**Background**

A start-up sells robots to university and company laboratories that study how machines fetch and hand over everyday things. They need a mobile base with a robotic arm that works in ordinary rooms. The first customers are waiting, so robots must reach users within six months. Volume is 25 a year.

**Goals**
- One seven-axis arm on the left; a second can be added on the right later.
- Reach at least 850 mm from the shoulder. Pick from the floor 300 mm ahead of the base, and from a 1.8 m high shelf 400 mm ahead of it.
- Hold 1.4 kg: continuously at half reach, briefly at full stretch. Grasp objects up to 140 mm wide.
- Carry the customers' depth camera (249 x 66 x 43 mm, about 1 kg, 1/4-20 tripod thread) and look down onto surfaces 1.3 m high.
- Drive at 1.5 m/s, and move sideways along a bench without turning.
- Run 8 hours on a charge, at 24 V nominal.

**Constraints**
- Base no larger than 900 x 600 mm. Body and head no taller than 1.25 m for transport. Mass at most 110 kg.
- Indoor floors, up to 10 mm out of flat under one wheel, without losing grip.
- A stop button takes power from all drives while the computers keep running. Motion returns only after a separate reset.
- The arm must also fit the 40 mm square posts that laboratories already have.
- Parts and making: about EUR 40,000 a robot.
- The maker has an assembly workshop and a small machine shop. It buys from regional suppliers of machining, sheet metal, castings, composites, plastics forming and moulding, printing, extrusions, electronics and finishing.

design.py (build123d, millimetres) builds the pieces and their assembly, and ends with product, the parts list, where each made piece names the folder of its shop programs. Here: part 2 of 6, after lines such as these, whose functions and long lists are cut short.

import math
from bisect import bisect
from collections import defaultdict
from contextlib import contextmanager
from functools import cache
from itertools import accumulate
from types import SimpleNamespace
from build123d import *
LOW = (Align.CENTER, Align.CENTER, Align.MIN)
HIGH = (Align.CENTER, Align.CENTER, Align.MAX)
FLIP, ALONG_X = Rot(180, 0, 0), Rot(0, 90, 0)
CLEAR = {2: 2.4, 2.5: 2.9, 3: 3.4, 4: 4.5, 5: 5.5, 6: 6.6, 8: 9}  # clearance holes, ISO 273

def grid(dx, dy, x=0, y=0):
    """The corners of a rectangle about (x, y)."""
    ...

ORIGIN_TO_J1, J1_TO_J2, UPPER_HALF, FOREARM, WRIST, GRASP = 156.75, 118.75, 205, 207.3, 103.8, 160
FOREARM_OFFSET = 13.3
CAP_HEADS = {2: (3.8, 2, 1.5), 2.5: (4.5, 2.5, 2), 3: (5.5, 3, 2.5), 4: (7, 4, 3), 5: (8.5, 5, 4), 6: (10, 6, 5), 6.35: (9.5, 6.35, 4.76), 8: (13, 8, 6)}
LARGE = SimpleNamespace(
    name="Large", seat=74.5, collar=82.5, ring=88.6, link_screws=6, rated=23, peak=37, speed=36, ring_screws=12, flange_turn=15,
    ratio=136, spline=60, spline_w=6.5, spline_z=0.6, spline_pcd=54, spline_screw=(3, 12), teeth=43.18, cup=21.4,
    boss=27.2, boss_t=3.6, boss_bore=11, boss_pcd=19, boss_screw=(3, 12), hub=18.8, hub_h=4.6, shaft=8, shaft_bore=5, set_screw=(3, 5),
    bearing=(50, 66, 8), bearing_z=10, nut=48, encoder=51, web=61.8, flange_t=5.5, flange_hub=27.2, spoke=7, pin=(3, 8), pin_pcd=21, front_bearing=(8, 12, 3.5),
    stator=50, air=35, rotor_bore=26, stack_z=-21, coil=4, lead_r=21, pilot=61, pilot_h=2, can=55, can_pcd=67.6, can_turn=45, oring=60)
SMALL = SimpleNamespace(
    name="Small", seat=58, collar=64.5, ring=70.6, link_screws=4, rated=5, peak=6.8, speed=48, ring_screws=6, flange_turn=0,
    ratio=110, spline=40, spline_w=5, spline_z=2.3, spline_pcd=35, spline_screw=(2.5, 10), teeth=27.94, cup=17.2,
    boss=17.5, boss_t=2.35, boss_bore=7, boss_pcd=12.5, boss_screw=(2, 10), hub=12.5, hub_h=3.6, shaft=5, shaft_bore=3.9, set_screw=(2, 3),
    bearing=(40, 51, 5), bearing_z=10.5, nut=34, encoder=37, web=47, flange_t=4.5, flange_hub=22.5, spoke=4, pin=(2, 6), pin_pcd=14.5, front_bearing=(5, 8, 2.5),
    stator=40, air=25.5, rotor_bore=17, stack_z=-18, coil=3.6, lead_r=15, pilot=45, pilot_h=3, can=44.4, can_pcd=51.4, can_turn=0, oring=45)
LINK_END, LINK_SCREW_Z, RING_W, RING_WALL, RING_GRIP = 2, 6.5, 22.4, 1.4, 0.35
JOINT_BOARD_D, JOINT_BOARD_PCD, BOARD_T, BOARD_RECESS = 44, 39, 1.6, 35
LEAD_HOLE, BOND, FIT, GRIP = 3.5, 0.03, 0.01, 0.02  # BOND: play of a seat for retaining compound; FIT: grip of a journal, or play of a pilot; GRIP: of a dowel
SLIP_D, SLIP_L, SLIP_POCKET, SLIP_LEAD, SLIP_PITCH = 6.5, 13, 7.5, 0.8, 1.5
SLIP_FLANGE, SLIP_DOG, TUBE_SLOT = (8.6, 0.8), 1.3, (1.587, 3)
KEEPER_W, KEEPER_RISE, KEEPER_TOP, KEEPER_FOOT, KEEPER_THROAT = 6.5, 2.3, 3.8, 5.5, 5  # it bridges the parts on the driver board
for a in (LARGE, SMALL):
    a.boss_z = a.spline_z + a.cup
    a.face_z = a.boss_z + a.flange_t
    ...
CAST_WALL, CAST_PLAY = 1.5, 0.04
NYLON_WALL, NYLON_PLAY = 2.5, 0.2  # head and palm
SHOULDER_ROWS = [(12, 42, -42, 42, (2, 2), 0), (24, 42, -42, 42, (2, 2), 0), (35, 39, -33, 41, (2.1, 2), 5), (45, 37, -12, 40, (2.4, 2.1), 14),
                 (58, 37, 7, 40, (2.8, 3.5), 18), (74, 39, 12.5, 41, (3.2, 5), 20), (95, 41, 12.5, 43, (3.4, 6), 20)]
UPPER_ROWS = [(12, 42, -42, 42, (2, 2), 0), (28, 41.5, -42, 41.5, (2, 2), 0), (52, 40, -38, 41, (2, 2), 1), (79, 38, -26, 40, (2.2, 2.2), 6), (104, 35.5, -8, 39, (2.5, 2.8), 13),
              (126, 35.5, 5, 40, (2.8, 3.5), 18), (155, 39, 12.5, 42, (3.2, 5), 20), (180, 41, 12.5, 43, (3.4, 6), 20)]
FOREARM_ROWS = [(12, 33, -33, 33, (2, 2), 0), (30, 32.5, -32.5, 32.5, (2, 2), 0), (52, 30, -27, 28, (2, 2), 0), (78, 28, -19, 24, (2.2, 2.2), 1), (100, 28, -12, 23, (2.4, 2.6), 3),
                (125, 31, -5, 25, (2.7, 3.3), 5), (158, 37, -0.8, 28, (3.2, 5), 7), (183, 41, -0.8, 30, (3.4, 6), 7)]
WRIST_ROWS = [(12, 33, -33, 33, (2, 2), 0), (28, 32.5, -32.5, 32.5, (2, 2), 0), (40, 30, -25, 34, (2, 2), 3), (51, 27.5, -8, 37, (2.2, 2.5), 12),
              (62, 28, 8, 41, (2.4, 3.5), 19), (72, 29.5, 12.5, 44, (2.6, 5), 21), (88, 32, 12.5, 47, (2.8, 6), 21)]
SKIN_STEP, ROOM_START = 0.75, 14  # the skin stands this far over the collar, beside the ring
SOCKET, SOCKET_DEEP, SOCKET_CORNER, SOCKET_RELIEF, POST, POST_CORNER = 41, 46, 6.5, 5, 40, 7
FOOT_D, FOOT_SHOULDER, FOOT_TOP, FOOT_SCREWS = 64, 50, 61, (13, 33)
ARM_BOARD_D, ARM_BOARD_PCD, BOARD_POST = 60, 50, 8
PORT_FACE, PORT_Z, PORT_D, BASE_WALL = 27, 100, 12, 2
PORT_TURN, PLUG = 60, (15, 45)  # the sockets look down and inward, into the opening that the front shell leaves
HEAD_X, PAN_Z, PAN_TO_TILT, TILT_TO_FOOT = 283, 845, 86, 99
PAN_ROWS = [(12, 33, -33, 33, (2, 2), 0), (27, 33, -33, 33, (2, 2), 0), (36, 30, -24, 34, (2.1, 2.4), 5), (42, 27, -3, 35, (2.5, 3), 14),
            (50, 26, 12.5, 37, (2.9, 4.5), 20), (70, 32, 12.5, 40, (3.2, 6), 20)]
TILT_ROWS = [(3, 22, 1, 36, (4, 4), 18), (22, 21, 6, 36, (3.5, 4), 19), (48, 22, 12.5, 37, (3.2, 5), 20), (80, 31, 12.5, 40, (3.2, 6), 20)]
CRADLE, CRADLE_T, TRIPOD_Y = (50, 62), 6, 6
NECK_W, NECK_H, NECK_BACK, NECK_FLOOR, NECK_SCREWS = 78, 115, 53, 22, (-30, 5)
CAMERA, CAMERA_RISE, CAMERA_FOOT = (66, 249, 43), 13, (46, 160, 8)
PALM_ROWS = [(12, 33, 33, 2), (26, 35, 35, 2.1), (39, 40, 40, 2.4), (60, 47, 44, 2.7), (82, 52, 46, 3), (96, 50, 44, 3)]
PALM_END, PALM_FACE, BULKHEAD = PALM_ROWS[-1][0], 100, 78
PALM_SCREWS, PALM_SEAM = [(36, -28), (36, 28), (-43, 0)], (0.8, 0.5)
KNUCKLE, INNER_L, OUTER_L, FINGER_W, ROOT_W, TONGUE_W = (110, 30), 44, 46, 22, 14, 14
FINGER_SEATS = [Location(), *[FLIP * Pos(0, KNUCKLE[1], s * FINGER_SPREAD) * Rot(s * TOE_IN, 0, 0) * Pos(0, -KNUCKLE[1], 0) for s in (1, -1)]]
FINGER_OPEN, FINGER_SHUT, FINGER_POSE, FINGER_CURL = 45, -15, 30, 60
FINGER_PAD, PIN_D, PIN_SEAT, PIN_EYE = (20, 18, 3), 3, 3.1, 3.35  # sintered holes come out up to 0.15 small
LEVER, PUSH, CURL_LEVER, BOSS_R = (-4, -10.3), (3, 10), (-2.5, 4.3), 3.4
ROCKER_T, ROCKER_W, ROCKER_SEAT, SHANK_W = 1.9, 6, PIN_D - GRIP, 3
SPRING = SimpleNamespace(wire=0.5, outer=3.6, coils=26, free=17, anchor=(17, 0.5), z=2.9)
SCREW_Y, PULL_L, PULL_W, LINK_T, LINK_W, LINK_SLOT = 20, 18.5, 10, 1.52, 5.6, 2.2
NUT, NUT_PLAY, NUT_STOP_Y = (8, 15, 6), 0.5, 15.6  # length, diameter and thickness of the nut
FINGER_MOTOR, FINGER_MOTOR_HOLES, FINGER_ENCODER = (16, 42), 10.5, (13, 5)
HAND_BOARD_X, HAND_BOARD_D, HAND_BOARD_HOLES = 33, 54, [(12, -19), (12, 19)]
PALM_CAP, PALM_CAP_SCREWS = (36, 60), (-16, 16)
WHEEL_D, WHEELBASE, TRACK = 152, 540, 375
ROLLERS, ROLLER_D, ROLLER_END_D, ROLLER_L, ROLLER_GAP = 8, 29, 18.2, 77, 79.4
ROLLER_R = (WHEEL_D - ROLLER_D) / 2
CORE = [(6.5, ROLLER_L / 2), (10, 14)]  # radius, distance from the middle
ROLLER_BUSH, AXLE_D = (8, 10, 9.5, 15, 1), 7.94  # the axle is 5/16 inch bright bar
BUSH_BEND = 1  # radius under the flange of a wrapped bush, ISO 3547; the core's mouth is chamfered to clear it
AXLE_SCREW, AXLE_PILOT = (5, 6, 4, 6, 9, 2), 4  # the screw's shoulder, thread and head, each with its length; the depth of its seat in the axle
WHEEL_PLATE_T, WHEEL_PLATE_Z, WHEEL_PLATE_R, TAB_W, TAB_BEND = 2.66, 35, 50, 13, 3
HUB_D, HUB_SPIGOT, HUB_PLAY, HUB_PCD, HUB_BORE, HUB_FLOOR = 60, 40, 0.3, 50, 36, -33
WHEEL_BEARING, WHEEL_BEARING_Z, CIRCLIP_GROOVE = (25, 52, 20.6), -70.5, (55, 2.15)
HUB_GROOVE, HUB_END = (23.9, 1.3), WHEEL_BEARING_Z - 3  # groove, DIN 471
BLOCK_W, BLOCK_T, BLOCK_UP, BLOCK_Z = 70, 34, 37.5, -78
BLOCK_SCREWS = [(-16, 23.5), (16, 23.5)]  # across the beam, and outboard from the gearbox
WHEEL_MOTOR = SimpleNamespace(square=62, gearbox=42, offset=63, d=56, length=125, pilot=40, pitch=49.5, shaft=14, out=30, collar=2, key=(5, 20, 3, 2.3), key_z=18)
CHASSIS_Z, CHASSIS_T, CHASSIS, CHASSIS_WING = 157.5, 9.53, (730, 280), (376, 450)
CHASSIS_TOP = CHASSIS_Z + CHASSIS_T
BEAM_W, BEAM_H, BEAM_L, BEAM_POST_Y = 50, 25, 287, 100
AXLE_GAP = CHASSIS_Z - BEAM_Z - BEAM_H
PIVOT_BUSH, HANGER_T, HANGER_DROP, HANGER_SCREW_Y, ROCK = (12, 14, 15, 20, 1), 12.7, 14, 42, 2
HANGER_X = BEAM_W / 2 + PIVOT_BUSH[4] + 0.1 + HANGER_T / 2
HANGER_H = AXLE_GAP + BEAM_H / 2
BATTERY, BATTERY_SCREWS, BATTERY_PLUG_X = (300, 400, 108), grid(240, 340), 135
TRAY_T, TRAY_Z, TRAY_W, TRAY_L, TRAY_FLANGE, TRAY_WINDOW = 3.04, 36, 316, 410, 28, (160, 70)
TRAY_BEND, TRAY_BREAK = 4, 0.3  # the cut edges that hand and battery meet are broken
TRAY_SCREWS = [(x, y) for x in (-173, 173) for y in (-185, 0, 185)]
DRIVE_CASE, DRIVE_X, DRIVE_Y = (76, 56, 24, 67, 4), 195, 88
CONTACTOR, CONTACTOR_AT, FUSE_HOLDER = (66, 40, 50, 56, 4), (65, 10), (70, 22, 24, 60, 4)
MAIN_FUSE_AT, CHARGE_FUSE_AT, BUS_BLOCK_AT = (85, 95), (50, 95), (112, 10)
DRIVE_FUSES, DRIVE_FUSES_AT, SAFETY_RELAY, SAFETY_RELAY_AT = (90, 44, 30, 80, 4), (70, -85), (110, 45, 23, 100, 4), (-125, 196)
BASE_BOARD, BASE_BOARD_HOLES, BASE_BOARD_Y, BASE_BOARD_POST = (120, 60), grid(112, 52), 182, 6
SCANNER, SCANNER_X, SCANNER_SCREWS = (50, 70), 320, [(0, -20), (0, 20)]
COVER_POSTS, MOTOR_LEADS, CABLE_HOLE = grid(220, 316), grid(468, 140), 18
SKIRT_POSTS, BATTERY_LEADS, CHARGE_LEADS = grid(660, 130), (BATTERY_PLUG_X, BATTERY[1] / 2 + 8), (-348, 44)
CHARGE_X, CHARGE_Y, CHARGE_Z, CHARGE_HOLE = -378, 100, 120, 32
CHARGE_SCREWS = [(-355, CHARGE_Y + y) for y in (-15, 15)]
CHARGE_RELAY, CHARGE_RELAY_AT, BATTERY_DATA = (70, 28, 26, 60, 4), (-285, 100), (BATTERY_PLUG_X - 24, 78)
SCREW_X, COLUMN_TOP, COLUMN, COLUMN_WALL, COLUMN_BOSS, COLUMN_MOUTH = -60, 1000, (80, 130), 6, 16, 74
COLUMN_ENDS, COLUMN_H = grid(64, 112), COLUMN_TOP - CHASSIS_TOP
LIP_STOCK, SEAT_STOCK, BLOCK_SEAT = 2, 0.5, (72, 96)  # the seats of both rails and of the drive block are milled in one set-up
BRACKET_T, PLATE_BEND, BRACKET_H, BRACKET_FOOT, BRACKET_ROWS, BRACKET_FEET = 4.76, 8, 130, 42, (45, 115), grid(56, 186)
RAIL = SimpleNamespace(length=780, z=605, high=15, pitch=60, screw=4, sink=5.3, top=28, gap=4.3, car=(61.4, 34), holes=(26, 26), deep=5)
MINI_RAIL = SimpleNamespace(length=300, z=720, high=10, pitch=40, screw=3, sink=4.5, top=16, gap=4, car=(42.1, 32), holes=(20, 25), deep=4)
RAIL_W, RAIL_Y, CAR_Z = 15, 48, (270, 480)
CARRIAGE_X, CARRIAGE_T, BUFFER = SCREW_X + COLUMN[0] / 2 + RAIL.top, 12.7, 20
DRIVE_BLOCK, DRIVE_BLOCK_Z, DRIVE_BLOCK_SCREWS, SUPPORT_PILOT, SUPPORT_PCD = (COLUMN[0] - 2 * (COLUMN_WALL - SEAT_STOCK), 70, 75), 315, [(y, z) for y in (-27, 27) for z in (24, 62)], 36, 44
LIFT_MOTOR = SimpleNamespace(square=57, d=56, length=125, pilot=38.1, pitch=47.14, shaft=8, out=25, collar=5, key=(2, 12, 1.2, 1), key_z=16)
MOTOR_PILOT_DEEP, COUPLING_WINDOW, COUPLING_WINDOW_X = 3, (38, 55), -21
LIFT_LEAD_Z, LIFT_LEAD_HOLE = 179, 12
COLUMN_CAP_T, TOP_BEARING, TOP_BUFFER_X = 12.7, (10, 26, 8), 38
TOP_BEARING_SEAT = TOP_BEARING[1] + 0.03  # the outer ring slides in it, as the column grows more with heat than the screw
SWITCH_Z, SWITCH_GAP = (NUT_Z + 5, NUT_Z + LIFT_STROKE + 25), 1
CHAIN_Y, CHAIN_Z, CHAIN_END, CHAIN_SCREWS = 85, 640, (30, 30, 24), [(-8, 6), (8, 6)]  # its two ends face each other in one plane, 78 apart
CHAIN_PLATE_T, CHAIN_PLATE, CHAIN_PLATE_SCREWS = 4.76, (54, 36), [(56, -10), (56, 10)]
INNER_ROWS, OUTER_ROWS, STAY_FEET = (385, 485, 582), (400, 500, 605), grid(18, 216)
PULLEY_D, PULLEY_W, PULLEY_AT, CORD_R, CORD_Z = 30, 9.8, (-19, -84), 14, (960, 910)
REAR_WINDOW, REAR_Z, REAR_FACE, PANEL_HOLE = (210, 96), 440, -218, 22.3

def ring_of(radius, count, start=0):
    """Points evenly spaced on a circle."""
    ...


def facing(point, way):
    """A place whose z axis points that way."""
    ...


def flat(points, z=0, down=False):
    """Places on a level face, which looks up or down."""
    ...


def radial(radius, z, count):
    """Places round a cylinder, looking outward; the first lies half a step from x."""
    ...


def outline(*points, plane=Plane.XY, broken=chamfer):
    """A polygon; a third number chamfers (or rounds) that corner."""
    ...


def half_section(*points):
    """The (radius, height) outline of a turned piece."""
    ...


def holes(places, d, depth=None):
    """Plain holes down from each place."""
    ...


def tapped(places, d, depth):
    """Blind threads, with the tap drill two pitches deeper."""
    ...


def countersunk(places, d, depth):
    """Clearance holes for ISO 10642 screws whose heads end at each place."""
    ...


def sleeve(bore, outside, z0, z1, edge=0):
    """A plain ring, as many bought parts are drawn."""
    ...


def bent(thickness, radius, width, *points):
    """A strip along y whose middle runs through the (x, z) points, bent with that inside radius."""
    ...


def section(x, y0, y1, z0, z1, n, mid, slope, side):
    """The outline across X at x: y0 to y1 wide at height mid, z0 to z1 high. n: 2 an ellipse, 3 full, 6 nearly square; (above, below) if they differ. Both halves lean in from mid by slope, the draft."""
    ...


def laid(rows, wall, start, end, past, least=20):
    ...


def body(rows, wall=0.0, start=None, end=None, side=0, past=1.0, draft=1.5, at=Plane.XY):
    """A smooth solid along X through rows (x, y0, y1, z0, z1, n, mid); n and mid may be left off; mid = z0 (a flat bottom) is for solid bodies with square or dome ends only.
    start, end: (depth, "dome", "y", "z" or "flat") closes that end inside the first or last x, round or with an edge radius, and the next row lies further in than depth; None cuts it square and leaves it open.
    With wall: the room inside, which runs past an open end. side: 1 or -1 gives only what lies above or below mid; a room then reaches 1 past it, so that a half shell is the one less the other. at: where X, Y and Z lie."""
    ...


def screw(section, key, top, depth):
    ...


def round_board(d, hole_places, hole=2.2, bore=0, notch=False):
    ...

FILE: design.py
def make_slip_ring_case():
    """Its flange, with two flats, lies on z = 0."""
    rim, thick = SLIP_FLANGE[0] / 2, SLIP_FLANGE[1]
    with BuildPart() as case:
        revolve(half_section((0, -thick), (rim, -thick), (rim, 0), (SLIP_D / 2, 0), (SLIP_D / 2, SLIP_L), (2.1, SLIP_L), (2.1, 4.1), (2.6, 4.1), (2.6, 2), (0, 2)), Axis.Z)
        with Locations((-SLIP_D / 2 - 1, 0, 0), (SLIP_D / 2 + 1, 0, 0)):
            Box(2, 2 * rim, thick, align=HIGH, mode=Mode.SUBTRACT)
    return case.part


def make_slip_ring_rotor():
    """Its leads come out between two dogs, which stand in the wire tube's slot with play all round."""
    face = SLIP_L + 0.2
    with BuildPart() as rotor:
        revolve(half_section((1.45, face), (2, face), (2, face + TUBE_SLOT[1] - 0.2, 0.2), (1.45, face + TUBE_SLOT[1] - 0.2)), Axis.Z)
        Box(SLIP_D, SLIP_DOG, 2 * SLIP_L, align=LOW, mode=Mode.INTERSECT)
        revolve(half_section((0, 2.1), (2.5, 2.1), (2.5, 4), (2, 4), (2, face), (0, face)), Axis.Z)
    return rotor.part


def make_slip_ring_keeper():
    """Under the driver board's screws; it holds the slip ring down by its flange, between the flats. z = 0 lies on the board."""
    with BuildPart() as keeper:
        with BuildSketch(Plane.XY.offset(KEEPER_RISE)):
            SlotCenterToCenter(JOINT_BOARD_PCD, KEEPER_W)
            Circle(KEEPER_W)
        extrude(amount=KEEPER_TOP - KEEPER_RISE)
        with PolarLocations(JOINT_BOARD_PCD / 2, 2):
            Cylinder(KEEPER_FOOT / 2, KEEPER_RISE, align=LOW)
        add(sleeve(0, SLIP_FLANGE[0] + 0.4, 0.2, KEEPER_RISE))
        Box(SLIP_D + 0.3, 2 * SLIP_D, SLIP_FLANGE[1], align=LOW, mode=Mode.SUBTRACT)
        with BuildSketch():  # open to one side, so that it passes over the leads
            SlotCenterPoint((0, KEEPER_W / 2), (0, 0), KEEPER_THROAT)
        extrude(amount=KEEPER_TOP, mode=Mode.SUBTRACT)
        countersunk(flat(ring_of(JOINT_BOARD_PCD / 2, 2), KEEPER_TOP), 2, KEEPER_TOP)
    return keeper.part


def link_rows(rows, length, radius):
    """Fine rows of a link's skin, which ends in a barrel round the bend joint."""
    rows = [(x, -half, half, z0, z1, n, mid) for x, half, z0, z1, n, mid in [*rows, (length + radius, radius, *rows[-1][2:])]]
    return laid(rows, 0, None, (radius, "z"), 0, 30)


def lofted(rows):
    return Solid.make_loft([section(*r, 0, 0) for r in rows])


def link_room(rows, length, radius, start, wall):
    """The room in a link, from x = start on: the skin's own outlines, a wall further in."""
    skin, inner = link_rows(rows, length, radius), []
    for k, (x, _, half, z0, z1, n, mid) in enumerate(skin):
        if x <= length:
            a, b = skin[max(k - 1, 0)], skin[k + 1]
            side, below, above = (wall * math.hypot(1, (b[i] - a[i]) / (b[0] - a[0])) for i in (2, 3, 4))
        else:  # the barrel shrinks toward the bend joint's axis
            side, below, above = wall * half / radius, wall * (mid - z0) / (mid - rows[-1][2]), wall * (z1 - mid) / (rows[-1][3] - mid)
            x -= wall * (x - length) / radius
        inner.append((x, side - half, half - side, z0 + below, z1 - above, n, mid))
    return lofted(inner).split(Plane.YZ.offset(start))


def collar(a, reach):
    """The end of a link that slides over an actuator, along z from the seam."""
    return sleeve(0, a.collar, LINK_END, reach)


def link_screw_places(a, z):
    return radial(a.collar / 2 - 0.15, z, a.link_screws)


def seat(a, place, play):
    """Bores the actuator's seat with its lead-in, and the countersunk screw holes."""
    r = (a.seat + play) / 2
    revolve(place * half_section((0, 0), (r + 0.5, 0), (r + 0.5, LINK_END), (r, LINK_END + 0.5), (r, a.face_z - 0.3), (0, a.face_z - 0.3)), Axis(place), mode=Mode.SUBTRACT)
    countersunk([place * p for p in link_screw_places(a, LINK_SCREW_Z)], 3, 6)


def link_outside(rows, length, roll, bend, offset=0):
    with BuildPart() as solid:
        add(lofted(link_rows(rows, length, bend.collar / 2 + SKIN_STEP)))
        add(Pos(length, 0, -offset) * collar(bend, 19))
        add(ALONG_X * collar(roll, 15))
    return solid.part


def link(rows, length, roll, bend, offset=0, wall=CAST_WALL, play=CAST_PLAY):
    with BuildPart() as shell:
        add(link_outside(rows, length, roll, bend, offset))
        add(link_room(rows, length, bend.collar / 2 + SKIN_STEP, ROOM_START, wall), mode=Mode.SUBTRACT)
        seat(roll, ALONG_X, play)
        seat(bend, Pos(length, 0, -offset), play)
    return shell.part


def make_shoulder_link():
    return link(SHOULDER_ROWS, J1_TO_J2, LARGE, LARGE)


def make_upper_arm_half():
    return link(UPPER_ROWS, UPPER_HALF, LARGE, LARGE)


def make_forearm():
    return link(FOREARM_ROWS, FOREARM, SMALL, LARGE, FOREARM_OFFSET)


def make_wrist_link():
    return link(WRIST_ROWS, WRIST, SMALL, SMALL)


def make_pan_link():
    return link(PAN_ROWS, PAN_TO_TILT, SMALL, SMALL, wall=NYLON_WALL, play=NYLON_PLAY)


def make_tilt_link():
    """x = 0 is the face under the camera's foot."""
    radius, cup = SMALL.collar / 2 + SKIN_STEP, Pos(TILT_TO_FOOT, 0, 0)
    with BuildPart() as shell:
        add(lofted(link_rows(TILT_ROWS, TILT_TO_FOOT, radius)))
        add(cup * collar(SMALL, 19))
        with BuildSketch(Plane.YZ):
            with Locations((0, 8)):
                RectangleRounded(*CRADLE, 8)
        extrude(amount=CRADLE_T)
        add(link_room(TILT_ROWS, TILT_TO_FOOT, radius, CRADLE_T + 3, NYLON_WALL), mode=Mode.SUBTRACT)
        seat(SMALL, cup, NYLON_PLAY)
        holes([facing((CRADLE_T, 0, -TRIPOD_Y), (1, 0, 0))], 6.8, CRADLE_T)
        with Locations((-2, -CRADLE[0] / 2 + 0.8, 8), (-2, CRADLE[0] / 2 - 0.8, 8)):  # lips that keep the foot square
            Box(4, 1.6, 40)
    return shell.part


def make_neck():
    """z = 0 is the seam of the pan actuator."""
    r = NECK_W / 2
    with BuildPart() as neck:
        with BuildSketch(Plane.XY.offset(-NECK_H)):
            Circle(r)
            Rectangle(NECK_BACK, NECK_W, align=(Align.MAX, Align.CENTER))
        extrude(amount=NECK_H - 12)
        fillet([e for e in neck.edges() if abs(e.center().Z + NECK_H / 2) > 40 and e.center().X > 1 - NECK_BACK], 5)
        add(FLIP * collar(SMALL, 13))
        with BuildSketch(Plane.XY.offset(NECK_FLOOR - NECK_H)):
            Circle(r - 3)
            Rectangle(NECK_BACK, NECK_W - 6, align=(Align.MAX, Align.CENTER))
        extrude(amount=NECK_H - NECK_FLOOR - 16, mode=Mode.SUBTRACT)
        with Locations(*[(-NECK_BACK, y, 3 - NECK_H) for y in (-21, 21)]):  # the floor is cored out beside the screws
            Box(NECK_BACK + 10, 22, NECK_FLOOR - 6, align=(Align.MIN, Align.CENTER, Align.MIN), mode=Mode.SUBTRACT)
        seat(SMALL, FLIP, NYLON_PLAY)
        with Locations((-NECK_BACK, 0, -12)):  # notch for the camera lead
            Box(18, 8, 12, mode=Mode.SUBTRACT)
        screws = flat([(x, 0) for x in NECK_SCREWS], -NECK_H, down=True)
        holes(screws, CLEAR[6], NECK_FLOOR)
        holes(screws, 11, 7)
    return neck.part


def make_camera():
    """z = 0 is the underside of its foot; it looks along x."""
    deep, wide, high = CAMERA
    with BuildPart() as camera:
        with Locations((0, 0, CAMERA_RISE)):
            Box(deep, wide, high, align=LOW)
        chamfer(camera.edges().filter_by(Axis.Y) + camera.edges().filter_by(Axis.Z).group_by(Axis.X)[0], 2.5)
        with Locations((-deep / 2 + 12, 0, CAMERA_RISE + high)):  # vents
            with GridLocations(5, 1, 4, 1):
                Box(2, wide - 30, 3, mode=Mode.SUBTRACT)
        with Locations((deep / 2, 0, CAMERA_RISE + high / 2)):
            Box(2, wide - 8, high - 9, mode=Mode.SUBTRACT)
        with BuildSketch():
            RectangleRounded(*CAMERA_FOOT[:2], 4)
        extrude(amount=CAMERA_FOOT[2])
        Box(30, 50, CAMERA_RISE, align=LOW)
        holes(flat([(0, TRIPOD_Y)], down=True), 6.35, 8)  # tripod thread 1/4-20
    return camera.part


def make_camera_window():
    deep, wide, high = CAMERA
    with BuildPart() as window:
        with Locations((deep / 2 - 0.5, 0, CAMERA_RISE + high / 2)):
            Box(1, wide - 8, high - 9)
        holes([facing((deep / 2, y, CAMERA_RISE + high / 2), (1, 0, 0)) for y in (-95, -43)], 16, 0.5)  # colour and depth lenses
    return window.part


def make_arm_foot():
    r = LARGE.seat / 2
    with BuildPart() as foot:
        revolve(half_section((0, 0), (FOOT_D / 2, 0, 1.5), (FOOT_D / 2, FOOT_SHOULDER - 10), (r + 3, FOOT_SHOULDER - 2), (r + 3, FOOT_SHOULDER), (r, FOOT_SHOULDER), (r, FOOT_TOP, 0.6),
                             (r - 7, FOOT_TOP), (r - 7, FOOT_SHOULDER + 4), (0, FOOT_SHOULDER + 4)), Axis.Z)
        with BuildSketch():
            RectangleRounded(SOCKET, SOCKET, SOCKET_CORNER)  # the arm's 41 mm mounting socket
            with Locations(*ring_of(SOCKET / math.sqrt(2) - SOCKET_RELIEF, 4, 45)):  # cut out for posts with sharp corners
                Circle(SOCKET_RELIEF)
        extrude(amount=SOCKET_DEEP, mode=Mode.SUBTRACT)
        cross = [facing((0, FOOT_D / 2, z), (0, 1, 0)) for z in FOOT_SCREWS]
        holes(cross, CLEAR[8], FOOT_D / 2)
        holes(cross, 14, 3.5)
        holes(radial(r, FOOT_SHOULDER + 6.5, 6), 3, 7.5)
        tapped(controller_posts(FOOT_SHOULDER + 4), 3, 5.8)
    return foot.part


def arm_base_outside():
    r, collar, top = LARGE.collar / 2 + SKIN_STEP, LARGE.collar / 2, ORIGIN_TO_J1
    with BuildPart() as base:
        revolve(half_section((0, FOOT_SHOULDER), (collar, FOOT_SHOULDER), (collar, FOOT_TOP), (r, FOOT_TOP + 3), (r, top - 12), (collar, top - 12), (collar, top - LINK_END), (0, top - LINK_END)), Axis.Z)
        with BuildSketch(Plane.YZ):  # hollow for the connector panel
            Polygon((-PORT_FACE, PORT_Z - 14), (-PORT_FACE, PORT_Z + 14), (-r - 1, PORT_Z + 30), (-r - 1, PORT_Z - 30), align=None)
        extrude(amount=r, both=True, mode=Mode.SUBTRACT)
    return base.part


def arm_base_room():
    r = LARGE.collar / 2 + SKIN_STEP
    with BuildPart() as room:
        with Locations((0, 0, FOOT_TOP + 2)):
            Cylinder(r - BASE_WALL, ORIGIN_TO_J1 - ROOM_START - FOOT_TOP - 2, align=LOW)
        with BuildSketch(Plane.YZ):
            Polygon((3 - PORT_FACE, PORT_Z - 15), (3 - PORT_FACE, PORT_Z + 15), (-r - 1, PORT_Z + 34), (-r - 1, PORT_Z - 34), align=None)
        extrude(amount=r, both=True, mode=Mode.SUBTRACT)
    return room.part


def make_arm_base():
    r = (LARGE.seat + CAST_PLAY) / 2
    with BuildPart() as base:
        add(arm_base_outside())
        add(arm_base_room(), mode=Mode.SUBTRACT)
        revolve(half_section((0, FOOT_SHOULDER), (r + 0.5, FOOT_SHOULDER), (r, FOOT_SHOULDER + 0.5), (r, FOOT_TOP + 3), (0, FOOT_TOP + 3)), Axis.Z, mode=Mode.SUBTRACT)
        seat(LARGE, Pos(0, 0, ORIGIN_TO_J1) * FLIP, CAST_PLAY)
        countersunk(link_screw_places(LARGE, FOOT_SHOULDER + 6.5), 3, 6)
        holes([facing((x, -PORT_FACE, PORT_Z), (0, -1, 0)) for x in (-11, 11)], PORT_D + 0.1, 4)
    return base.part


def controller_posts(z=0):
    return flat(ring_of(ARM_BOARD_PCD / 2, 3, 30), z)


def make_arm_board():
    return round_board(ARM_BOARD_D, ring_of(ARM_BOARD_PCD / 2, 3, 30), 3.2)


def make_round_socket(mouth):
    """M12 circular connector, IEC 61076-2: its flange lies on the panel."""
    with BuildPart() as socket:
        revolve(half_section((0, -10), (PORT_D / 2, -10), (PORT_D / 2, 0), (8.5, 0), (8.5, 3), (6, 3), (6, 11), (mouth / 2, 11), (mouth / 2, 4), (0, 4)), Axis.Z)
    return socket.part


def make_round_plug():
    """M12 cable plug, IEC 61076-2, screwed on its socket; z = 0 is the socket's panel."""
    r, end = PLUG[0] / 2, 4 + PLUG[1]
    with BuildPart() as plug:
        revolve(half_section((0, 4.5), (3.9, 4.5), (3.9, 11), (PORT_D / 2, 11), (PORT_D / 2, 4), (r, 4, 0.5), (r, 17), (r - 1, 17), (r - 1, end - 12), (4, end), (0, end)), Axis.Z)
    return plug.part


def turned(point, degrees, about=(0, 0)):
    c, s = math.cos(math.radians(degrees)), math.sin(math.radians(degrees))
    return (about[0] + c * point[0] - s * point[1], about[1] + s * point[0] + c * point[1])


def heading(a, b):
    return math.degrees(math.atan2(b[1] - a[1], b[0] - a[0]))


CURL_PIN = (INNER_L + CURL_LEVER[0], CURL_LEVER[1])  # on the straight finger
CURL_L, SPRING_L = math.dist(PUSH, CURL_PIN), math.dist(SPRING.anchor, CURL_PIN) - PIN_D


def finger_pose(angle):
    """Where the pins lie, with the straight finger at that angle."""
    middle, lever, push, curl, anchor = (turned(p, angle, KNUCKLE) for p in ((INNER_L, 0), LEVER, PUSH, CURL_PIN, SPRING.anchor))
    nut = (lever[0] - math.sqrt(PULL_L ** 2 - (lever[1] - SCREW_Y) ** 2), SCREW_Y)
    return SimpleNamespace(middle=middle, lever=lever, push=push, curl=curl, anchor=anchor, nut=nut)


def nut_travel(angle):
    return round(finger_pose(angle).nut[0] - finger_pose(FINGER_POSE).nut[0], 2)


NUT_BACK = finger_pose(FINGER_SHUT).nut[0] - NUT[0] / 2  # the nut's rear stop


def finger_motor_screws():
    return [facing((NUT_BACK, SCREW_Y + s * FINGER_MOTOR_HOLES / 2, 0), (1, 0, 0)) for s in (-1, 1)]


def palm_rows(wall=0):
    return [(x, wall - y, y - wall, wall - z, z - wall, n) for x, y, z, n in PALM_ROWS]


def make_palm():
    ends = [facing((PALM_END, y, z), (1, 0, 0)) for y, z in PALM_SCREWS]
    outer, inner = (section(*palm_rows(deep)[2], 0, 0, 0) for deep in (-2, PALM_SEAM[1]))
    seam = Face(outer, [inner])  # round the wrist
    with BuildPart() as palm:
        add(body(palm_rows(), draft=0))
        add(ALONG_X * collar(SMALL, 15))
        with BuildPart(mode=Mode.SUBTRACT):
            add(body([(14, *palm_rows()[0][1:]), *palm_rows()[1:]], NYLON_WALL, draft=0))
            with Locations(*ends):  # screw bosses
                Cylinder(7, 14, align=HIGH, mode=Mode.SUBTRACT)
        extrude(seam, PALM_SEAM[0] / 2, both=True, mode=Mode.SUBTRACT)
        seat(SMALL, ALONG_X, NYLON_PLAY)
        holes(ends, 2.3, 11)
    return palm.part


def make_palm_frame():
    """Closes the palm, and carries the three drives, the knuckles and the board."""
    x, y0, y1, z0, z1, n = palm_rows()[-1]
    with BuildPart() as frame:
        loft([Face(section(at, y0 + less, y1 - less, z0 + less, z1 - less, n, 0, 0, 0)) for at, less in ((x, 0), (PALM_FACE, 2.5))], ruled=True)
        for place in FINGER_SEATS:
            with Locations(place * Pos(BULKHEAD, SCREW_Y, 0)):
                Box(PALM_FACE - 1 - BULKHEAD, NUT[1] + 6, FINGER_MOTOR[0], align=(Align.MIN, Align.CENTER, Align.CENTER))
            with BuildSketch(*[place * Pos(0, 0, z) for z in (ROOT_W / 2 + 0.3, -FINGER_W / 2)]):
                with BuildLine():
                    CenterArc(KNUCKLE, 6, 0, 360)
                    Line((PALM_FACE - 1, KNUCKLE[1] - 6), (PALM_FACE - 1, KNUCKLE[1] + 10))
                make_hull()
            extrude(amount=(FINGER_W - ROOT_W) / 2 - 0.3)
        with Locations(*[facing((x, y, z), (1, 0, 0)) for y, z in HAND_BOARD_HOLES]):
            Cylinder(3.5, x - HAND_BOARD_X - BOARD_T, align=HIGH)
        with Locations(*[facing((x, 0, z), (1, 0, 0)) for z in PALM_CAP_SCREWS]):
            Cylinder(3, 6, align=HIGH)
        for place in FINGER_SEATS:
            with Locations(place * Pos(NUT_BACK, SCREW_Y, 0)):  # one slot keeps the nut from turning, the other takes the links
                for across in ((NUT[1] + NUT_PLAY, NUT[2] + NUT_PLAY), (LINK_W + 2.4, PULL_W + NUT_PLAY)):
                    Box(PALM_FACE - NUT_BACK, *across, align=(Align.MIN, Align.CENTER, Align.CENTER), mode=Mode.SUBTRACT)
            holes([place * facing((NUT_BACK, SCREW_Y, 0), (1, 0, 0))], 4.8, 4)
            countersunk([place * p for p in finger_motor_screws()], 2, 4)
            holes([place * Pos(*KNUCKLE, FINGER_W / 2)], PIN_SEAT, FINGER_W)
        heads = [facing((PALM_FACE, y, z), (1, 0, 0)) for y, z in PALM_SCREWS]
        holes(heads, 3.3, PALM_FACE - x)
        holes([facing((HAND_BOARD_X + BOARD_T, y, z), (-1, 0, 0)) for y, z in HAND_BOARD_HOLES], 1.7, 7)
        holes([facing((PALM_FACE, 0, z), (1, 0, 0)) for z in PALM_CAP_SCREWS], 1.7, 8)
    return frame.part


def make_palm_cap():
    """The face of the palm, which stops the nuts. z = 0 lies on the frame."""
    with BuildPart() as cap:
        with BuildSketch():
            RectangleRounded(*PALM_CAP, 4)
        extrude(amount=6)
        fillet(cap.faces().sort_by(Axis.Z)[-1].edges(), 2)
        with Locations(*[Location(Plane.YZ).inverse() * place * Pos(0, NUT_STOP_Y, 0) for place in FINGER_SEATS]):  # notches for the links
            Box(6, NUT[1], PULL_W + 2, align=(Align.MIN, Align.MIN, Align.CENTER), mode=Mode.SUBTRACT)
        screws = flat([(0, y) for y in PALM_CAP_SCREWS], 6)
        holes(screws, 2.6)
        holes(screws, 5, 3.5)
    return cap.part


def link_channel(x0, x1, floor):
    """Room for the curl link and the spring beside it, open to the finger's back."""
    with Locations((x0, floor, -LINK_SLOT / 2)):
        Box(x1 - x0, 20, LINK_SLOT / 2 + SPRING.z + SPRING.outer / 2 + 0.3, align=Align.MIN, mode=Mode.SUBTRACT)


def make_inner_finger():
    """Origin at the knuckle, x along the finger, y to its back. The floor of its fork stops the outer segment both ways."""
    floor = CURL_PIN[0] - BOSS_R
    with BuildPart() as finger:
        with BuildSketch():
            with Locations((INNER_L / 2, 0)):
                SlotCenterToCenter(INNER_L, 13)
            add(outline((-2, 0), (INNER_L, 0), (INNER_L, 6.5), (3, 13.5, 4), broken=fillet))
        extrude(amount=FINGER_W / 2, both=True)
        chamfer(finger.edges().group_by(Axis.Z)[0] + finger.edges().group_by(Axis.Z)[-1], 1)
        with Locations(*[(-7.5, 0, s * (ROOT_W / 2 + 5)) for s in (-1, 1)]):  # room for the knuckle's lugs
            Box(30, 40, 10, mode=Mode.SUBTRACT)
        with Locations((floor + 15, 0, 0)):  # fork
            Box(30, 40, TONGUE_W + 0.6, mode=Mode.SUBTRACT)
        Box(24, 40, ROCKER_W + 0.6, mode=Mode.SUBTRACT)  # slot for the rocker
        link_channel(10, floor + 1, -2.5)
        holes(flat([(0, 0)]), PIN_EYE)
        holes(flat([SPRING.anchor, (INNER_L, 0)]), PIN_SEAT)
    return finger.part


def make_outer_finger():
    """Origin at the middle joint; its heel meets the fork when it is fully curled."""
    heel = turned((CURL_LEVER[0], -CURL_LEVER[1]), FINGER_CURL)
    with BuildPart() as finger:
        extrude(outline((8.5, -5.5), (OUTER_L, -5.5, 2.5), (OUTER_L, 1.5, 3), (24, 6.5, 30), (8.5, 6.5), broken=fillet), FINGER_W / 2 - 0.5, both=True)
        fillet([e for e in finger.edges() if abs(e.center().Z) > 10 and e.center().X > 9], 1.4)
        with BuildSketch(Plane.XY.offset(-TONGUE_W / 2)):
            Circle(5.5)
            with Locations(CURL_LEVER, heel):
                Circle(BOSS_R)
            add(outline((0, -5.5), (10, -5.5), (10, 6.5), (CURL_LEVER[0], CURL_LEVER[1] + BOSS_R - 0.1)))
        extrude(amount=TONGUE_W)
        link_channel(-8, 4.5, -2.5)
        holes(flat([(0, 0)]), PIN_EYE)
        holes(flat([CURL_LEVER]), PIN_SEAT)
    return finger.part


def make_rocker_plate():
    """Origin at the knuckle; two are joined by a dowel, with the curl link between them, and turn on the pull links' dowel."""
    with BuildPart() as plate:
        with BuildSketch():
            Circle(5)
            for end in (LEVER, PUSH):
                SlotCenterPoint((end[0] / 2, end[1] / 2), end, 2 * BOSS_R)
            fillet([v for v in vertices() if math.hypot(v.X, v.Y) < 5.1 and abs(v.Y) > 1], 2)
        extrude(amount=ROCKER_T)
        holes(flat([(0, 0), LEVER]), PIN_SEAT)
        holes(flat([PUSH]), ROCKER_SEAT)
    return plate.part


def make_finger_spring():
    """Hooked over the pins at both ends."""
    return sleeve(SPRING.outer - 2 * SPRING.wire, SPRING.outer, 0, SPRING_L)


def make_finger_pad():
    with BuildPart() as pad:
        with BuildSketch():
            RectangleRounded(FINGER_PAD[0], FINGER_PAD[1], 3)
        extrude(amount=FINGER_PAD[2])
    return pad.part


def make_pull_link():
    """Origin on the nut's trunnion; two are pressed on one dowel, outside the rocker."""
    with BuildPart() as bar:
        with BuildSketch():
            with Locations((PULL_L / 2, 0)):
                SlotCenterToCenter(PULL_L, LINK_W)
        extrude(amount=ROCKER_T)
        holes(flat([(0, 0)]), PIN_SEAT)
        holes(flat([(PULL_L, 0)]), ROCKER_SEAT)
    return bar.part


def make_curl_link():
    """Its shank is narrow, to pass over the middle joint's pin."""
    with BuildPart() as bar:
        with BuildSketch():
            Rectangle(CURL_L, SHANK_W, align=(Align.MIN, Align.CENTER))
            with Locations((0, 0), (CURL_L, 0)):
                Circle(LINK_W / 2)
            fillet([v for v in vertices() if abs(abs(v.Y) - SHANK_W / 2) < 0.01], 1.5)
        extrude(amount=LINK_T)
        holes(flat([(0, 0), (CURL_L, 0)]), PIN_SEAT)
    return bar.part


def make_finger_nut():
    """Its trunnions lie along z, and the thread runs along x through their axis."""
    length, d, thick = NUT
    half = [(d / 2, thick / 2), (PIN_D / 2, thick / 2), (PIN_D / 2, PULL_W / 2, 0.2), (0, PULL_W / 2)]
    with BuildPart() as nut:
        revolve(half_section(*half, *[(r, -z, *edge) for r, z, *edge in half[::-1]]), Axis.Z)
        Box(length, d, PULL_W, mode=Mode.INTERSECT)
        holes([ALONG_X], 4)
    return nut.part


def make_finger_motor():
    """z = 0 is its front face."""
    (d, length), (tail, encoder) = FINGER_MOTOR, FINGER_ENCODER
    with BuildPart() as motor:
        revolve(half_section((0, -length), (tail / 2, -length), (tail / 2, encoder - length), (d / 2, encoder - length), (d / 2, 0, 0.3), (2.05, 0), (2.05, -5), (3.05, -5), (3.05, -8), (0, -8)), Axis.Z)
        holes(flat(ring_of(FINGER_MOTOR_HOLES / 2, 2, 90)), 2, 4)
    return motor.part


def make_finger_screw():
    """Its collar runs between the thrust bearings in the gearhead."""
    with BuildPart() as lead:
        revolve(half_section((0, -7.95), (3, -7.95), (3, -5.05), (2, -5.05), (2, PALM_FACE - BULKHEAD - 0.5, 0.4), (0, PALM_FACE - BULKHEAD - 0.5)), Axis.Z)
    return lead.part


def make_hand_board():
    return round_board(HAND_BOARD_D, HAND_BOARD_HOLES, 2.4, 5)


def core_line():
    return [(r, -z) for r, z in CORE] + CORE[::-1]


def make_roller_core():
    bore = ROLLER_BUSH[1] / 2
    with BuildPart() as core:
        revolve(half_section((bore, -ROLLER_L / 2, BUSH_BEND), *core_line(), (bore, ROLLER_L / 2, BUSH_BEND)), Axis.Z)
    return core.part


def make_roller_bush():
    """Wrapped from lined steel strip; the flange is bent out of it, and lies on z = 0."""
    bore, outside, length, flange, lip = ROLLER_BUSH
    with BuildPart() as bush:
        revolve(outline((bore / 2, lip - length), (outside / 2, lip - length, 0.4), (outside / 2, 0, BUSH_BEND), (flange / 2, 0), (flange / 2, lip), (bore / 2, lip, BUSH_BEND + lip),
                        plane=Plane.XZ, broken=fillet), Axis.Z)
    return bush.part

def make_roller_tyre():
    with BuildPart() as tyre:
        with BuildSketch(Plane.XZ):
            with BuildLine():
                ends = [(ROLLER_END_D / 2, s * ROLLER_L / 2) for s in (-1, 1)]
                Polyline(ends[0], *core_line(), ends[1])
                ThreePointArc(ends[0], (ROLLER_D / 2, 0), ends[1])
            make_face()
        revolve(axis=Axis.Z)
    return tyre.part


def make_roller_axle():
    """The shoulder of a screw centres each end in its tab, and the screw draws the end face against it."""
    ends = [Pos(0, 0, ROLLER_GAP / 2), FLIP * Pos(0, 0, ROLLER_GAP / 2)]
    with BuildPart() as axle:
        add(sleeve(0, AXLE_D, -ROLLER_GAP / 2, ROLLER_GAP / 2, 0.2))
        holes(ends, AXLE_SCREW[0], AXLE_PILOT)
        tapped(ends, AXLE_SCREW[2], AXLE_PILOT + AXLE_SCREW[3] + 0.5)
    return axle.part


def make_axle_screw():
    """z = 0 is the underside of its head."""
    shoulder, fitted, thread, threaded, head, high = AXLE_SCREW
    r, tip = shoulder / 2 - FIT, -fitted - threaded
    return screw([(0, tip), (thread / 2, tip), (thread / 2, -fitted), (r, -fitted, 0.2), (r, 0), (head / 2, 0), (head / 2, high, 0.3), (0, high)], 2.5, high, high)


def roller_places(hand):
    return [Rot(0, 0, k * 360 / ROLLERS) * Pos(ROLLER_R, 0, 0) * Rot(-45 * hand, 0, 0) for k in range(ROLLERS)]


def make_wheel_plate(hand):
    """z = 0 lies on the hub; the tabs are bent down square to the rollers."""
    t, slant = WHEEL_PLATE_T, math.sqrt(0.5)
    corner = (ROLLER_GAP + t) / 2 / slant - WHEEL_PLATE_Z - t / 2
    reach = (WHEEL_PLATE_Z + t / 2) / slant - (ROLLER_GAP + t) / 2 + TAB_W / 2
    root, edge = corner - 7, ROLLER_R + TAB_W / 2
    with BuildPart() as tab:
        add(bent(t, TAB_BEND, TAB_W, (root, t / 2), (corner, t / 2), (corner + reach * slant, t / 2 - reach * slant)))
        fillet(tab.edges().filter_by(lambda e: abs(e.length - t) < 0.01 and e.center().X > corner), TAB_W / 2 - 0.5)
    with BuildPart() as plate:
        with BuildSketch():
            Circle(WHEEL_PLATE_R)
            with PolarLocations(0, ROLLERS):
                add(outline((WHEEL_PLATE_R - 8, -12 * hand), (edge, 0), (edge, root * hand), (WHEEL_PLATE_R - 8, root * hand)))
        extrude(amount=t)
        with PolarLocations(ROLLER_R, ROLLERS):
            add(Rot(0, 0, 90 * hand) * tab.part)
        holes([Pos(0, 0, -WHEEL_PLATE_Z) * p * Pos(0, 0, ROLLER_GAP / 2 + t) for p in roller_places(hand)], AXLE_SCREW[0], t)
        holes(flat(ring_of(HUB_PCD / 2, 4, 45)), CLEAR[4])
        Hole((HUB_SPIGOT + HUB_PLAY) / 2)
    return plate.part


def make_wheel_hub():
    """A shoulder and a circlip hold it in the bearing; the motor's shaft floats in its bore."""
    z, end, seat, bore = WHEEL_PLATE_Z, WHEEL_PLATE_Z + WHEEL_PLATE_T, WHEEL_BEARING[0] / 2, WHEEL_MOTOR.shaft / 2
    shoulder, (key, _, _, keyway) = WHEEL_BEARING_Z + WHEEL_BEARING[2], WHEEL_MOTOR.key
    groove = [(r, WHEEL_BEARING_Z - dz) for r, dz in ((seat, HUB_GROOVE[1]), (HUB_GROOVE[0] / 2, HUB_GROOVE[1]), (HUB_GROOVE[0] / 2, 0), (seat, 0))]
    with BuildPart() as hub:
        revolve(half_section((bore, HUB_END, 0.4), (seat, HUB_END, 0.3), *groove, (seat, shoulder), (seat + 3, shoulder), (seat + 3, -end), (HUB_SPIGOT / 2, -end, 0.4), (HUB_SPIGOT / 2, -z), (HUB_D / 2, -z, 0.5),
                             (HUB_D / 2, z, 0.5), (HUB_SPIGOT / 2, z), (HUB_SPIGOT / 2, end, 0.4), (HUB_BORE / 2, end, 0.5), (HUB_BORE / 2, HUB_FLOOR), (bore, HUB_FLOOR)), Axis.Z)
        with Locations((0, 0, HUB_END)):  # keyway, DIN 6885
            Box(bore + keyway, key, HUB_FLOOR - HUB_END, align=(Align.MIN, Align.CENTER, Align.MIN), mode=Mode.SUBTRACT)
        for side in (Location(), FLIP):
            tapped([side * p for p in flat(ring_of(HUB_PCD / 2, 4, 45), z)], 4, 8.5)
    return hub.part


def make_shaft_circlip(c):
    inner, shift, (x, y) = c.bore / 2, c.back / 5, c.eye_at
    with BuildPart() as clip:
        with BuildSketch():
            with Locations((0, shift)):
                Circle(inner + c.back - shift)
            with Locations((-x, y), (x, y)):
                Circle(c.lug / 2)
                Circle(c.eye / 2, mode=Mode.SUBTRACT)
            Circle(inner, mode=Mode.SUBTRACT)
            Rectangle(c.gap, c.bore, align=(Align.CENTER, Align.MAX), mode=Mode.SUBTRACT)
        extrude(amount=-c.thick)
    return clip.part


def make_wheel_block():
    """z = 0 is the face for the motor, and y points up."""
    seat = WHEEL_BEARING_Z - BLOCK_Z
    with BuildPart() as block:
        extrude(outline((-BLOCK_W / 2, -BLOCK_W / 2, 4), (BLOCK_W / 2, -BLOCK_W / 2, 4), (BLOCK_W / 2, BLOCK_UP), (-BLOCK_W / 2, BLOCK_UP)), BLOCK_T)
        Hole(WHEEL_MOTOR.pilot / 2)
        holes([Pos(0, 0, BLOCK_T)], WHEEL_BEARING[1], BLOCK_T - seat)
        chamfer(block.faces().sort_by(Axis.Z)[-1].edges().filter_by(GeomType.CIRCLE), 0.5)
        holes([Pos(0, 0, seat + WHEEL_BEARING[2] + CIRCLIP_GROOVE[1])], *CIRCLIP_GROOVE)  # groove, DIN 472
        tapped(flat(grid(WHEEL_MOTOR.pitch, WHEEL_MOTOR.pitch), down=True), 5, 11)
        tapped([facing((x, BLOCK_UP, z), (0, 1, 0)) for x, z in BLOCK_SCREWS], 6, 10.6)
    return block.part


def make_bore_circlip():
    with BuildPart() as clip:
        with BuildSketch():
            Circle(CIRCLIP_GROOVE[0] / 2)
            with Locations((0, -0.9)):
                Circle(23.7, mode=Mode.SUBTRACT)
            with Locations((-6.3, -23.2), (6.3, -23.2)):
                Circle(3)
                Circle(1.25, mode=Mode.SUBTRACT)
            Rectangle(7.6, 30, align=(Align.CENTER, Align.MAX), mode=Mode.SUBTRACT)
        extrude(amount=2)
    return clip.part


def motor_nose(m):
    """The pilot, and the room for the shaft with its bearings."""
    add(sleeve(0, m.pilot, -1, 2, 0.3))
    holes([Pos(0, 0, 2)], m.shaft + 3.1, 18)
    holes([Pos(0, 0, -8)], m.shaft + 9.1, 8)


def make_lift_motor():
    """z = 0 is the face of its flange."""
    m = LIFT_MOTOR
    with BuildPart() as motor:
        with BuildSketch():
            RectangleRounded(m.square, m.square, 3)
        extrude(amount=-6)
        add(sleeve(0, m.d, -m.length, -3, 1))
        motor_nose(m)
        holes(flat(grid(m.pitch, m.pitch)), CLEAR[5], 6)
    return motor.part


def make_wheel_motor():
    """z = 0 is the face of the gearbox, at its output; the motor with its brake and encoder stands behind the other end."""
    m = WHEEL_MOTOR
    with BuildPart() as motor:
        with BuildSketch():
            with Locations((m.offset / 2, 0)):
                RectangleRounded(m.square + m.offset, m.square, 3)
        extrude(amount=-m.gearbox)
        add(Pos(m.offset, 0, -m.gearbox) * sleeve(0, m.d, -m.length, 3, 1))
        motor_nose(m)
        holes(flat(grid(m.pitch, m.pitch)), CLEAR[5], m.gearbox)
    return motor.part


def key_seat(shaft, key, z):
    """Where a key lies in its shaft, on the side of x."""
    return Pos(shaft / 2 - key[2], 0, z) * ALONG_X


def make_motor_shaft(m):
    r = m.shaft / 2
    with BuildPart() as shaft:
        revolve(half_section((0, -15.95), (r + 4.5, -15.95), (r + 4.5, -8.05), (r + 1.5, -8.05), (r + 1.5, m.collar), (r, m.collar), (r, m.out, 0.5), (0, m.out)), Axis.Z)
        add(key_seat(m.shaft, m.key, m.key_z) * make_key(m.key), mode=Mode.SUBTRACT)
    return shaft.part


def make_key(size):
    width, length, *_ = size
    with BuildPart() as key:
        with BuildSketch():
            SlotOverall(length, width)
        extrude(amount=width)
    return key.part


def beam_screws():
    return [(x, s * (TRACK / 2 + BLOCK_Z + z)) for x, z in BLOCK_SCREWS for s in (-1, 1)]


def make_axle_beam():
    with BuildPart() as beam:
        Box(BEAM_W, BEAM_L, BEAM_H, align=LOW)
        holes(flat(beam_screws()), CLEAR[6])
        holes(flat([(0, -BEAM_POST_Y), (0, BEAM_POST_Y)]), 8)
        holes([facing((0, 0, BEAM_H / 2), (1, 0, 0))], PIVOT_BUSH[1])
    return beam.part


def make_axle_spacer():
    return sleeve(CLEAR[8], 36, 0, AXLE_GAP, 0.5)


def make_axle_hanger():
    """Origin on the pivot; y points up."""
    half = HANGER_SCREW_Y + 9
    with BuildPart() as hanger:
        extrude(outline((-half, HANGER_H), (-half, HANGER_H - 20, 6), (-12, -HANGER_DROP, 10), (12, -HANGER_DROP, 10), (half, HANGER_H - 20, 6), (half, HANGER_H), broken=fillet), HANGER_T / 2, both=True)
        Hole(PIVOT_BUSH[0] / 2)
        holes([facing((0, -HANGER_DROP, 0), (0, -1, 0))], 5, HANGER_DROP)  # a set screw locks the pivot pin
        tapped([facing((s * HANGER_SCREW_Y, HANGER_H, 0), (0, 1, 0)) for s in (-1, 1)], 6, 12)
    return hanger.part


def case_screws(case):
    return flat([(0, -case[3] / 2), (0, case[3] / 2)], 3)


def base_units():
    """Piece, case and place of the units that stand on the chassis."""
    at = lambda x, y: Pos(x, y, CHASSIS_TOP) * Rot(0, 0, 180 * (x < 0))
    return [*[("Servo drive", DRIVE_CASE, at(x, y)) for x, y in [*grid(2 * DRIVE_X, 2 * DRIVE_Y), (-DRIVE_X, 0)]], ("Converter", DRIVE_CASE, at(DRIVE_X, 0)),
            ("Contactor", CONTACTOR, at(*CONTACTOR_AT)), ("Bus block", FUSE_HOLDER, at(*BUS_BLOCK_AT)), *[("Fuse holder", FUSE_HOLDER, at(*p)) for p in (MAIN_FUSE_AT, CHARGE_FUSE_AT)],
            ("Drive fuse block", DRIVE_FUSES, at(*DRIVE_FUSES_AT)), ("Safety relay", SAFETY_RELAY, at(*SAFETY_RELAY_AT) * Rot(0, 0, 90)), ("Charge relay", CHARGE_RELAY, at(*CHARGE_RELAY_AT))]


def hanger_screws():
    return grid(2 * HANGER_X, 2 * HANGER_SCREW_Y, -WHEELBASE / 2)


def make_chassis_plate():
    with BuildPart() as plate:
        with BuildSketch() as plan:
            Rectangle(*CHASSIS)
            Rectangle(*CHASSIS_WING)
            fillet(plan.vertices(), 10)
        extrude(amount=CHASSIS_T)
        holes(flat([*MOTOR_LEADS, BATTERY_LEADS, CHARGE_LEADS]), CABLE_HOLE)
        holes(flat([(SCREW_X + x, y) for x, y in COLUMN_ENDS] + [(WHEELBASE / 2, s * BEAM_POST_Y) for s in (-1, 1)]), CLEAR[8])
        holes(flat(hanger_screws() + COVER_POSTS), CLEAR[6])
        holes(flat([(s * SCANNER_X + x, y) for s in (-1, 1) for x, y in SCANNER_SCREWS]), CLEAR[3])
        holes(flat([*TRAY_SCREWS, *SKIRT_POSTS, *[(SCREW_X + x, y) for x, y in BRACKET_FEET], (CARRIAGE_X + CARRIAGE_T / 2, 0)]), 6)
        holes(flat([*CHARGE_SCREWS, *STAY_FEET]), 5)
        holes([place * p for _, case, place in base_units() for p in case_screws(case)], 4)
        holes(flat([(x, y + s * BASE_BOARD_Y) for s in (-1, 1) for x, y in BASE_BOARD_HOLES]), 3)
    return plate.part


def make_battery_tray():
    t, x, top = TRAY_T, (TRAY_W + TRAY_T) / 2, CHASSIS_Z - TRAY_Z - TRAY_T / 2
    with BuildPart() as tray:
        add(bent(t, TRAY_BEND, TRAY_L, (-x - TRAY_FLANGE, top), (-x, top), (-x, t / 2), (x, t / 2), (x, top), (x + TRAY_FLANGE, top)))
        holes(flat(TRAY_SCREWS + BATTERY_SCREWS), CLEAR[6])
        with BuildSketch(Plane.YZ):
            with Locations((0, top / 2)), GridLocations(TRAY_WINDOW[0] + 30, 1, 2, 1):
                RectangleRounded(*TRAY_WINDOW, 15)
        extrude(amount=TRAY_W, both=True, mode=Mode.SUBTRACT)
    return tray.part


def make_battery():
    with BuildPart() as battery:
        Box(*BATTERY, align=LOW)
        fillet(battery.edges().filter_by(Axis.Y), 4)
        with Locations((*BATTERY_LEADS, 40)):  # two-pole plug
            Box(28, 16, 48, align=LOW)
        with Locations((BATTERY_DATA[0], BATTERY[1] / 2, BATTERY_DATA[1])):  # plug of the management board
            Box(12, 16, 14, align=(Align.CENTER, Align.MIN, Align.MAX))
        holes(flat(BATTERY_SCREWS, down=True), 6, 10)
    return battery.part


def make_scanner():
    side, high = SCANNER
    with BuildPart() as scanner:
        Box(side, side, high / 2, align=LOW)
        fillet(scanner.edges().filter_by(Axis.Z), 4)
        revolve(half_section((0, high / 2), (side / 2 - 1, high / 2), (side / 2 - 4, high, 3), (0, high)), Axis.Z)
        holes(flat(SCANNER_SCREWS, down=True), 3, 6)
    return scanner.part


def make_base_board():
    with BuildPart() as board:
        with BuildSketch():
            RectangleRounded(*BASE_BOARD, 3)
        extrude(amount=BOARD_T)
        holes(flat(BASE_BOARD_HOLES), 3.2)
    return board.part


def make_charge_bracket():
    """Origin on the face for the socket, at the underside of the chassis."""
    t, drop = TRAY_T, CHASSIS_Z - CHARGE_Z
    with BuildPart() as bracket:
        add(bent(t, 4, 50, (34, -t / 2), (t / 2, -t / 2), (t / 2, -drop - 24)))
        holes(flat([(x - CHARGE_X, y - CHARGE_Y) for x, y in CHARGE_SCREWS]), CLEAR[5])
        holes([facing((0, 0, -drop), (-1, 0, 0))], PANEL_HOLE, t)
    return bracket.part


def rail_holes(r):
    count = int((r.length - 12) // r.pitch) + 1
    return [(k - (count - 1) / 2) * r.pitch for k in range(count)]


def rail_section(r, play):
    w, waist = RAIL_W / 2 + play, RAIL_W / 2 - 1.5 + play
    side = [(w, -play), (w, 0.45 * r.high), (waist, 0.58 * r.high), (waist, 0.68 * r.high), (w, 0.8 * r.high), (w, r.high + play)]
    return outline(*side, *[(-y, z) for y, z in side[::-1]], plane=Plane.YZ)


def make_rail(r):
    with BuildPart() as rail:
        extrude(rail_section(r, 0), r.length / 2, both=True)
        screws = flat([(x, 0) for x in rail_holes(r)], r.high)
        holes(screws, r.screw + 0.5)
        holes(screws, CAP_HEADS[r.screw][0] + 0.5, r.sink)
    return rail.part


def make_rail_carriage(r):
    with BuildPart() as car:
        with Locations((0, 0, r.gap)):
            Box(0.64 * r.car[0], r.car[1], r.top - r.gap, align=LOW)
            Box(r.car[0], r.car[1] - 1, r.top - r.gap - 1, align=LOW)
        extrude(rail_section(r, 0.05), r.car[0], both=True, mode=Mode.SUBTRACT)
        holes(flat(grid(*r.holes), r.top), r.screw, r.deep)
    return car.part


def on_column(x, z, side):
    """A place on the column's left (1) or right (-1) wall, at that height above the floor."""
    return facing((x - SCREW_X, side * COLUMN[1] / 2, z - CHASSIS_TOP), (0, side, 0))


def bracket_screws(side):
    return [on_column(SCREW_X + x, CHASSIS_TOP + z, side) for x in (COLUMN_ENDS[0][0], COLUMN_ENDS[-1][0]) for z in BRACKET_ROWS]


def drive_block_screws():
    return [facing((-COLUMN[0] / 2, y, DRIVE_BLOCK_Z + z - CHASSIS_TOP), (-1, 0, 0)) for y, z in DRIVE_BLOCK_SCREWS]


def column_section():
    x, y, wall, boss = COLUMN[0] / 2, COLUMN[1] / 2, COLUMN_WALL, COLUMN_BOSS
    side = [(-x, y, 2), (x + LIP_STOCK, y, 2), (x + LIP_STOCK, COLUMN_MOUTH / 2, 1), (x - boss, COLUMN_MOUTH / 2, 2), (x - boss, y - wall, 3), (boss - x, y - wall, 3), (boss - x, y - boss - 1, 2), (wall - x, y - boss - 1, 3)]
    return outline(*side, *[(u, -v, r) for u, v, r in side[::-1]], broken=fillet)


def make_column():
    """Origin on the screw's axis; open to the front. The left rail lies against its shoulder, and the carriages line up the right one."""
    x, shoulder = COLUMN[0] / 2, RAIL_Y + RAIL_W / 2
    with BuildPart() as column:
        extrude(column_section(), COLUMN_H)
        with Locations((x, shoulder, 0)):
            Box(LIP_STOCK, 2 * shoulder + 0.5, COLUMN_H, align=(Align.MIN, Align.MAX, Align.MIN), mode=Mode.SUBTRACT)
        with BuildSketch(Plane.YZ.offset(-DRIVE_BLOCK[0] / 2)):
            with Locations((0, DRIVE_BLOCK_Z + DRIVE_BLOCK[2] / 2 - CHASSIS_TOP)):
                RectangleRounded(*BLOCK_SEAT, 10)
        extrude(amount=SEAT_STOCK, mode=Mode.SUBTRACT)
        tapped(flat(COLUMN_ENDS, COLUMN_H) + flat(COLUMN_ENDS, down=True), 8, 17)
        tapped([facing((x, s * RAIL_Y, RAIL.z + z - CHASSIS_TOP), (1, 0, 0)) for s in (-1, 1) for z in rail_holes(RAIL)], 4, 11.5)
        holes([facing((-x, 0, MINI_RAIL.z + z - CHASSIS_TOP), (-1, 0, 0)) for z in rail_holes(MINI_RAIL)], 3, COLUMN_WALL)
        holes(drive_block_screws(), CLEAR[6], COLUMN_WALL)
        holes([facing((-x, 0, LIFT_LEAD_Z - CHASSIS_TOP), (-1, 0, 0))], LIFT_LEAD_HOLE, COLUMN_WALL)
        tapped(bracket_screws(1) + bracket_screws(-1), 6, 12.5)
        holes([on_column(SCREW_X, z, -1) for z in SWITCH_Z], 8, COLUMN_WALL)
        tapped([facing((-x, y, CHAIN_Z + z - CHASSIS_TOP), (-1, 0, 0)) for y, z in CHAIN_PLATE_SCREWS], 4, 9)
        tapped([on_column(PULLEY_AT[0] - CORD_R, CORD_Z[0], -1)], 5, 10.5)
    return column.part


def make_column_bracket():
    """Origin at the foot of the column's wall; x points away from it."""
    t = BRACKET_T
    with BuildPart() as bracket:
        add(bent(t, PLATE_BEND, COLUMN[0], (t / 2, BRACKET_H), (t / 2, t / 2), (BRACKET_FOOT, t / 2)))
        holes([facing((t, y, z), (1, 0, 0)) for y, _ in COLUMN_ENDS[::2] for z in BRACKET_ROWS], CLEAR[6], t)
        holes(flat([(y - COLUMN[1] / 2, x) for x, y in BRACKET_FEET if y > 0], t), CLEAR[6], t)
    return bracket.part


def make_column_cap():
    x, y = COLUMN[0] / 2, COLUMN[1] / 2
    with BuildPart() as cap:
        extrude(outline((-x, -y, 2), (x, -y, 2), (x + 10, -20), (x + 10, 20), (x, y, 2), (-x, y, 2), broken=fillet), COLUMN_CAP_T)
        Hole(TOP_BEARING_SEAT / 2)
        chamfer(cap.faces().sort_by(Axis.Z)[-1].inner_wires().edges(), 0.5)
        holes(flat(COLUMN_ENDS), CLEAR[8])
        holes(flat([(TOP_BUFFER_X, 0)]), 6)
    return cap.part


def make_drive_block():
    """Holds the screw's fixed bearing above and the motor below, with a window for the coupling."""
    deep, wide, high = DRIVE_BLOCK
    with BuildPart() as block:
        Box(deep, wide, high, align=LOW)
        with BuildSketch(Plane.YZ.offset(COUPLING_WINDOW_X)):
            with Locations((0, 35.5)):
                RectangleRounded(*COUPLING_WINDOW, 7)
        extrude(amount=deep, mode=Mode.SUBTRACT)
        Hole(SUPPORT_PILOT / 2)
        holes([FLIP], LIFT_MOTOR.pilot, MOTOR_PILOT_DEEP)
        tapped(flat(ring_of(SUPPORT_PCD / 2, 4, 45), high), 4, 8.5)
        tapped(flat(grid(LIFT_MOTOR.pitch, LIFT_MOTOR.pitch), down=True), 5, 11)
        tapped([facing((-deep / 2, y, z), (-1, 0, 0)) for y, z in DRIVE_BLOCK_SCREWS], 6, 12.5)
    return block.part
